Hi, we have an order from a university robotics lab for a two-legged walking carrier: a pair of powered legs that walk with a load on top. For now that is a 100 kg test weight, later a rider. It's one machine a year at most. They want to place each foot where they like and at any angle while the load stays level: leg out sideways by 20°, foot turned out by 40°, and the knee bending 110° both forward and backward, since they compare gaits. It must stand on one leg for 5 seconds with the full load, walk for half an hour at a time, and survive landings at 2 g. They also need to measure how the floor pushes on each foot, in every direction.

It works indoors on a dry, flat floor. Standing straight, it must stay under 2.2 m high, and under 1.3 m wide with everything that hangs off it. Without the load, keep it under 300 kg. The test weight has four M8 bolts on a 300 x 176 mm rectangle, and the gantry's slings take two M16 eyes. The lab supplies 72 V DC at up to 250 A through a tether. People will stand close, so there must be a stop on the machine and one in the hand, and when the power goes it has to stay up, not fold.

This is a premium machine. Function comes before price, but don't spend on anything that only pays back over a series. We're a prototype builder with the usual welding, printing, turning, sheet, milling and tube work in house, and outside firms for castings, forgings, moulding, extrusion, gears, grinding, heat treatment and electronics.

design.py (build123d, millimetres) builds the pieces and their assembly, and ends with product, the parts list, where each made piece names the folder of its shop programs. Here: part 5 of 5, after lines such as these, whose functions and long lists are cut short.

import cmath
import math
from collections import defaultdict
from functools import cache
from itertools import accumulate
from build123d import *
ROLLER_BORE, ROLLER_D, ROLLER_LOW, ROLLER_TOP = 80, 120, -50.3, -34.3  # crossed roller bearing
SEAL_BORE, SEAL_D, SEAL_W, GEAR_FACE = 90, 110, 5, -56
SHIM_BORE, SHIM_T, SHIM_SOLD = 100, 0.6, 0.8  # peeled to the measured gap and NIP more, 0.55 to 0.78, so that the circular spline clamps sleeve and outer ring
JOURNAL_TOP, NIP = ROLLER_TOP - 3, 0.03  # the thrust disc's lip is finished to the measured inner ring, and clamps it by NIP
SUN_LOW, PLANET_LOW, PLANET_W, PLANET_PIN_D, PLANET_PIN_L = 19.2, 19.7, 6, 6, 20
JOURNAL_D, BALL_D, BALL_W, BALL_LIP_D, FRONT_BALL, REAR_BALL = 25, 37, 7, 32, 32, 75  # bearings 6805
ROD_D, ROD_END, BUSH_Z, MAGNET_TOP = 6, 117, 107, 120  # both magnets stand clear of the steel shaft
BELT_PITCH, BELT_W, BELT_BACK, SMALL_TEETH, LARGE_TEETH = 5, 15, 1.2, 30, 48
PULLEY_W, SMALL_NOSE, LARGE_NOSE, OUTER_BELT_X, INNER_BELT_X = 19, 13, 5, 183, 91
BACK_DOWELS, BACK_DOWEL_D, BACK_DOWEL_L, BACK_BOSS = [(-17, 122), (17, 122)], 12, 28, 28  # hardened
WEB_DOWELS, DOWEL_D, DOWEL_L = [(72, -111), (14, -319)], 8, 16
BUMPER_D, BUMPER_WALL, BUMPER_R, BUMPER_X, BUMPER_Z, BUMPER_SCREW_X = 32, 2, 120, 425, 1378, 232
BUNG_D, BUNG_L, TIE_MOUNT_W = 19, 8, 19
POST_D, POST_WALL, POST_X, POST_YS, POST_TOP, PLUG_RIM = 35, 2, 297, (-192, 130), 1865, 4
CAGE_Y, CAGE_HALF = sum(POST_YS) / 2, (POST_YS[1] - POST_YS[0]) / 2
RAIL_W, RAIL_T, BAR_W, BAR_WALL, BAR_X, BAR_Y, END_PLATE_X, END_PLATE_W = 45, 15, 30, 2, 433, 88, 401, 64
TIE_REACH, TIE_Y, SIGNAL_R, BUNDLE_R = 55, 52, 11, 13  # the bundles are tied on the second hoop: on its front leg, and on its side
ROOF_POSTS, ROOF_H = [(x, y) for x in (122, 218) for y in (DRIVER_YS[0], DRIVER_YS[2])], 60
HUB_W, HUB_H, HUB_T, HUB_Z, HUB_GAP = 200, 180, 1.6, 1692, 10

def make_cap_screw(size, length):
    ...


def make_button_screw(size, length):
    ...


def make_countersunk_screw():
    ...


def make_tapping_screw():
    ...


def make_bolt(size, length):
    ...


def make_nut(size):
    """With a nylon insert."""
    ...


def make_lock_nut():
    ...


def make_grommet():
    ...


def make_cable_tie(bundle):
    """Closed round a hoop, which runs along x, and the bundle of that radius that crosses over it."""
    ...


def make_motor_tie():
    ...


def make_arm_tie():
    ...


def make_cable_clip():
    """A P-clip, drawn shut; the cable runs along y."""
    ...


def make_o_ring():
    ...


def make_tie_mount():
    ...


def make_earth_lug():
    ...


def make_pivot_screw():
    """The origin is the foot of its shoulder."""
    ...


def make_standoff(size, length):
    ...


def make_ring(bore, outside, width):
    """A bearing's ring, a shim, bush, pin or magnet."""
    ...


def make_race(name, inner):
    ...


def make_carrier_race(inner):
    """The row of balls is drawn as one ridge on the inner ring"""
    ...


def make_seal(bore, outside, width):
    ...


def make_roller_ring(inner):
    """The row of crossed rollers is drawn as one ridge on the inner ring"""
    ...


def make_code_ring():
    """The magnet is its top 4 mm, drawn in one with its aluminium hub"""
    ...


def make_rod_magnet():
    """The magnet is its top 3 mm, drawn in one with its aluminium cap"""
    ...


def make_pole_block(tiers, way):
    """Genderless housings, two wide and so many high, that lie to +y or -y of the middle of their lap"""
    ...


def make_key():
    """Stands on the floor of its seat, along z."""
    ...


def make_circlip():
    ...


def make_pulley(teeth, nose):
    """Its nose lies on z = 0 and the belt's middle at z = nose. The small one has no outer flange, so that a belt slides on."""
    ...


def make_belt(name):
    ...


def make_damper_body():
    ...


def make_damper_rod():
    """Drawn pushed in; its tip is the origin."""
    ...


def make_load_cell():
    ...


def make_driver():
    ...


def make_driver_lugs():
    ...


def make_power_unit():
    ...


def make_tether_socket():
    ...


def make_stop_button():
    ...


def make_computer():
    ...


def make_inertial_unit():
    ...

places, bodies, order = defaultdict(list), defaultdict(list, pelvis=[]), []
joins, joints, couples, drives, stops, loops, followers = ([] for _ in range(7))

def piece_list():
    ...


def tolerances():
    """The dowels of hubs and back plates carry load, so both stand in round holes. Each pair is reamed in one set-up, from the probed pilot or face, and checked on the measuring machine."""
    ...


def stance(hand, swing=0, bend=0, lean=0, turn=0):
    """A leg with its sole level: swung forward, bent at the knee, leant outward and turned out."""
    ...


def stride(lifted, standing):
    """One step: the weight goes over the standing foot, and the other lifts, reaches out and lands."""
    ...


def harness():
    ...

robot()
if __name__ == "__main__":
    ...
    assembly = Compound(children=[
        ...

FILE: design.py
        *[at * make_pole_block(1, 1) for at in places["Brake plug"]],  # Brake plug
        *[at * make_roller_ring(True) for at in places["Crossed roller bearing inner ring"]],  # Crossed roller bearing inner ring
        *[at * make_roller_ring(False) for at in places["Crossed roller bearing outer ring"]],  # Crossed roller bearing outer ring
        *[at * make_race("Motor bearing", True) for at in places["Motor bearing inner ring"]],  # Motor bearing inner ring
        *[at * make_race("Motor bearing", False) for at in places["Motor bearing outer ring"]],  # Motor bearing outer ring
        *[at * make_race("Input bearing", True) for at in places["Input bearing inner ring"]],  # Input bearing inner ring
        *[at * make_race("Input bearing", False) for at in places["Input bearing outer ring"]],  # Input bearing outer ring
        *[at * make_race("Support bearing", True) for at in places["Support bearing inner ring"]],  # Support bearing inner ring
        *[at * make_race("Support bearing", False) for at in places["Support bearing outer ring"]],  # Support bearing outer ring
        *[at * make_race("Trunnion bearing", True) for at in places["Trunnion bearing inner ring"]],  # Trunnion bearing inner ring
        *[at * make_race("Trunnion bearing", False) for at in places["Trunnion bearing outer ring"]],  # Trunnion bearing outer ring
        *[at * make_race("Idler roller", True) for at in places["Idler roller inner ring"]],  # Idler roller inner ring
        *[at * make_race("Idler roller", False) for at in places["Idler roller outer ring"]],  # Idler roller outer ring
        *[at * make_race("Countershaft bearing", True) for at in places["Countershaft bearing inner ring"]],  # Countershaft bearing inner ring
        *[at * make_race("Countershaft bearing", False) for at in places["Countershaft bearing outer ring"]],  # Countershaft bearing outer ring
        *[at * make_carrier_race(True) for at in places["Carrier bearing inner ring"]],  # Carrier bearing inner ring
        *[at * make_carrier_race(False) for at in places["Carrier bearing outer ring"]],  # Carrier bearing outer ring
        *[at * make_race("Planet bearing", True) for at in places["Planet bearing inner ring"]],  # Planet bearing inner ring
        *[at * make_race("Planet bearing", False) for at in places["Planet bearing outer ring"]],  # Planet bearing outer ring
        *[at * make_seal(SEAL_BORE, SEAL_D, SEAL_W) for at in places["Output seal"]],  # Output seal
        *[at * make_seal(JOURNAL_D, BALL_LIP_D, 4) for at in places["Input seal"]],  # Input seal
        *[at * make_o_ring() for at in places["O-ring"]],  # O-ring
        *[at * make_ring(ROD_D + 0.05, 8, 6) for at in places["Rod bush"]],  # Rod bush
        *[at * make_ring(0, 6, 3) for at in places["Magnet"]],  # Magnet
        *[at * make_rod_magnet() for at in places["Rod magnet"]],  # Rod magnet
        *[at * make_ring(SHIM_BORE, ROLLER_D - 0.2, SHIM_T + NIP) for at in places["Shim"]],  # Shim
        *[at * make_code_ring() for at in places["Code ring"]],  # Code ring
        *[at * make_key() for at in places["Key"]],  # Key
        *[at * make_circlip() for at in places["Circlip"]],  # Circlip
        *[at * make_pulley(SMALL_TEETH, SMALL_NOSE) for at in places["Small pulley"]],  # Small pulley
        *[at * make_pulley(LARGE_TEETH, LARGE_NOSE) for at in places["Large pulley"]],  # Large pulley
        *[at * make_belt("Hip belt") for at in places["Hip belt"]],  # Hip belt
        *[at * make_belt("Upper ankle belt") for at in places["Upper ankle belt"]],  # Upper ankle belt
        *[at * make_belt("Lower ankle belt") for at in places["Lower ankle belt"]],  # Lower ankle belt
        *[at * make_damper_body() for at in places["Damper body"]],  # Damper body
        *[at * make_damper_rod() for at in places["Damper rod"]],  # Damper rod
        *[at * make_lock_nut() for at in places["Lock nut"]],  # Lock nut
        *[at * make_grommet() for at in places["Grommet"]],  # Grommet
        *[at * make_cable_tie(SIGNAL_R) for at in places["Cable tie"]],  # Cable tie
        *[at * make_cable_tie(BUNDLE_R) for at in places["Long cable tie"]],  # Long cable tie
        *[at * make_motor_tie() for at in places["Motor tie"]],  # Motor tie
        *[at * make_arm_tie() for at in places["Arm tie"]],  # Arm tie
        *[at * make_cable_clip() for at in places["Cable clip"]],  # Cable clip
        *[at * make_tie_mount() for at in places["Tie mount"]],  # Tie mount
        *[at * make_ring(0, BUNG_D, BUNG_L) for at in places["Bumper bung"]],  # Bumper bung
        *[at * make_earth_lug() for at in places["Earth lug"]],  # Earth lug
        *[at * make_load_cell() for at in places["Load cell"]],  # Load cell
        *[at * make_driver() for at in places["Driver"]],  # Driver
        *[at * make_driver_lugs() for at in places["Driver lugs"]],  # Driver lugs
        *[at * make_power_unit() for at in places["Power unit"]],  # Power unit
        *[at * make_tether_socket() for at in places["Tether socket"]],  # Tether socket
        *[at * make_stop_button() for at in places["Stop button"]],  # Stop button
        *[at * make_computer() for at in places["Computer"]],  # Computer
        *[at * make_inertial_unit() for at in places["Inertial unit"]],  # Inertial unit
        *[at * make_pivot_screw() for at in places["Pivot screw"]],  # Pivot screw
        *[at * make_countersunk_screw() for at in places["Countersunk screw"]],  # Countersunk screw
        *[at * make_tapping_screw() for at in places["Tapping screw"]],  # Tapping screw
        *[at * make_ring(0, DOWEL_D, DOWEL_L) for at in places["Dowel"]],  # Dowel
        *[at * make_ring(0, BACK_DOWEL_D, BACK_DOWEL_L) for at in places["Back dowel"]],  # Back dowel
        *[at * make_ring(0, PLANET_PIN_D, PLANET_PIN_L) for at in places["Planet pin"]],  # Planet pin
        *[at * make_ring(1.8, 3, 10) for at in places["Stator pin"]],  # Stator pin
        *[at * make_standoff(3, HUB_GAP) for at in places["Board standoff"]],  # Board standoff
        *[at * make_standoff(4, ROOF_H) for at in places["Roof standoff"]],  # Roof standoff
        *[at * make_cap_screw(3, 6) for at in places["Screw M3x6"]],  # Screw M3x6
        *[at * make_cap_screw(3, 8) for at in places["Screw M3x8"]],  # Screw M3x8
        *[at * make_cap_screw(3, 12) for at in places["Screw M3x12"]],  # Screw M3x12
        *[at * make_cap_screw(4, 10) for at in places["Screw M4x10"]],  # Screw M4x10
        *[at * make_cap_screw(4, 12) for at in places["Screw M4x12"]],  # Screw M4x12
        *[at * make_cap_screw(4, 35) for at in places["Screw M4x35"]],  # Screw M4x35
        *[at * make_cap_screw(5, 16) for at in places["Screw M5x16"]],  # Screw M5x16
        *[at * make_cap_screw(5, 50) for at in places["Screw M5x50"]],  # Screw M5x50
        *[at * make_cap_screw(6, 8) for at in places["Screw M6x8"]],  # Screw M6x8
        *[at * make_cap_screw(6, 12) for at in places["Screw M6x12"]],  # Screw M6x12
        *[at * make_cap_screw(6, 45) for at in places["Screw M6x45"]],  # Screw M6x45
        *[at * make_cap_screw(6, 90) for at in places["Screw M6x90"]],  # Screw M6x90
        *[at * make_cap_screw(8, 25) for at in places["Screw M8x25"]],  # Screw M8x25
        *[at * make_cap_screw(8, 40) for at in places["Screw M8x40"]],  # Screw M8x40
        *[at * make_cap_screw(8, 50) for at in places["Screw M8x50"]],  # Screw M8x50
        *[at * make_cap_screw(8, 60) for at in places["Screw M8x60"]],  # Screw M8x60
        *[at * make_cap_screw(8, 110) for at in places["Screw M8x110"]],  # Screw M8x110
        *[at * make_cap_screw(10, 30) for at in places["Screw M10x30"]],  # Screw M10x30
        *[at * make_cap_screw(12, 30) for at in places["Screw M12x30"]],  # Screw M12x30
        *[at * make_cap_screw(12, 35) for at in places["Screw M12x35"]],  # Screw M12x35
        *[at * make_cap_screw(12, 40) for at in places["Screw M12x40"]],  # Screw M12x40
        *[at * make_cap_screw(12, 60) for at in places["Screw M12x60"]],  # Screw M12x60
        *[at * make_button_screw(4, 8) for at in places["Button screw M4x8"]],  # Button screw M4x8
        *[at * make_button_screw(4, 10) for at in places["Button screw M4x10"]],  # Button screw M4x10
        *[at * make_bolt(8, 60) for at in places["Bolt M8x60"]],  # Bolt M8x60
        *[at * make_bolt(16, 40) for at in places["Bolt M16x40"]],  # Bolt M16x40
        *[at * make_nut(6) for at in places["Nut M6"]],  # Nut M6
        *[at * make_nut(8) for at in places["Nut M8"]],  # Nut M8
        *[at * make_nut(16) for at in places["Nut M16"]],  # Nut M16
    ])
    product = {
        "name": "core, two-legged carrier", "yearly": 1, "balances": True, "pieces": piece_list(), "bodies": dict(bodies), "joins": joins, "joints": joints, "stops": stops, "loops": loops,
        "couples": couples, "followers": followers, "drives": drives, "order": order, "tolerances": tolerances(),
        "tools": [{"on": "Top bar-1", "at": [0, CAGE_Y, POST_TOP + RAIL_T + BAR_W], "payload_kg": 100}],  # the load is bolted to both top bars
        # Rails: 72 V 250 A from the tether socket (twelve motors at their rated 1200 W draw 200 A), through the power unit's fuses and two contactors, to each driver (40 A peak);
        # 24 V 20 A from the power unit's converter to the computer and, through the hub board's fuses, to drivers' logic, load cells and inertial unit; 5 V 2 A from the hub board to the encoders.
        # Each motor and its brake hang on one driver, by a phase cable and a brake lead; the driver makes the brake's 24 V 0.8 A from the 72 V rail. Each joint's encoder boards reach that driver through the hub board, by two blue cables.
        # At the motor, phase cable and brake lead end in 45 A plugs that a screwed holder shuts in, and the encoder cable's cores in the plug on its board; a tie on the holder takes their pull.
        # Each winding's PT1000 hangs by a twisted pair on the two-way plug of its motor's board, which sends the temperature with the angles; the driver stops the robot at 140 C, or if the pair is open or shorted.
        # A pitch axis's output board hangs on the encoder cable's plug too, by a lead of its own. Saddles, a tie and a clip grip every cable on each side of a moving loop. Drivers, load cells and inertial unit talk CAN to the computer through the hub board.
        # Stop circuit, two channels: the button on the power unit and a hand-held stop on the tether's pilot pins lie in series on the safety relay. It opens both contactors, and takes the 24 V off
        # two wires that run through the hub board to every driver's safe torque off inputs. These block the bridge and switch off the brake's output, whatever the link's voltage, so all brakes drop at once.
        # To free a joint while the drives are dead, a 24 V service lead is plugged into the brake's poles on its motor.
        # Earth: from the tether's pin to the power unit; by the green cable to the deck's lug; by a core of each supply cable to its driver, and of each phase cable through the fourth pole of its plug to the stator, and so to every link.
        # Phase cables have four and supply cables three twisted silicone cores of 6 mm2. A jacketed cable is drawn as one strand, without its small plugs
        "cables": harness(),
        "show": stride("left", "right") + stride("right", "left") + [{"move": stance("left") | stance("right"), "seconds": 0.5}],
        "spec": {"size": [2 * BUMPER_X + BUMPER_D, None, 1915], "grams": 230000, "volts": 72}}
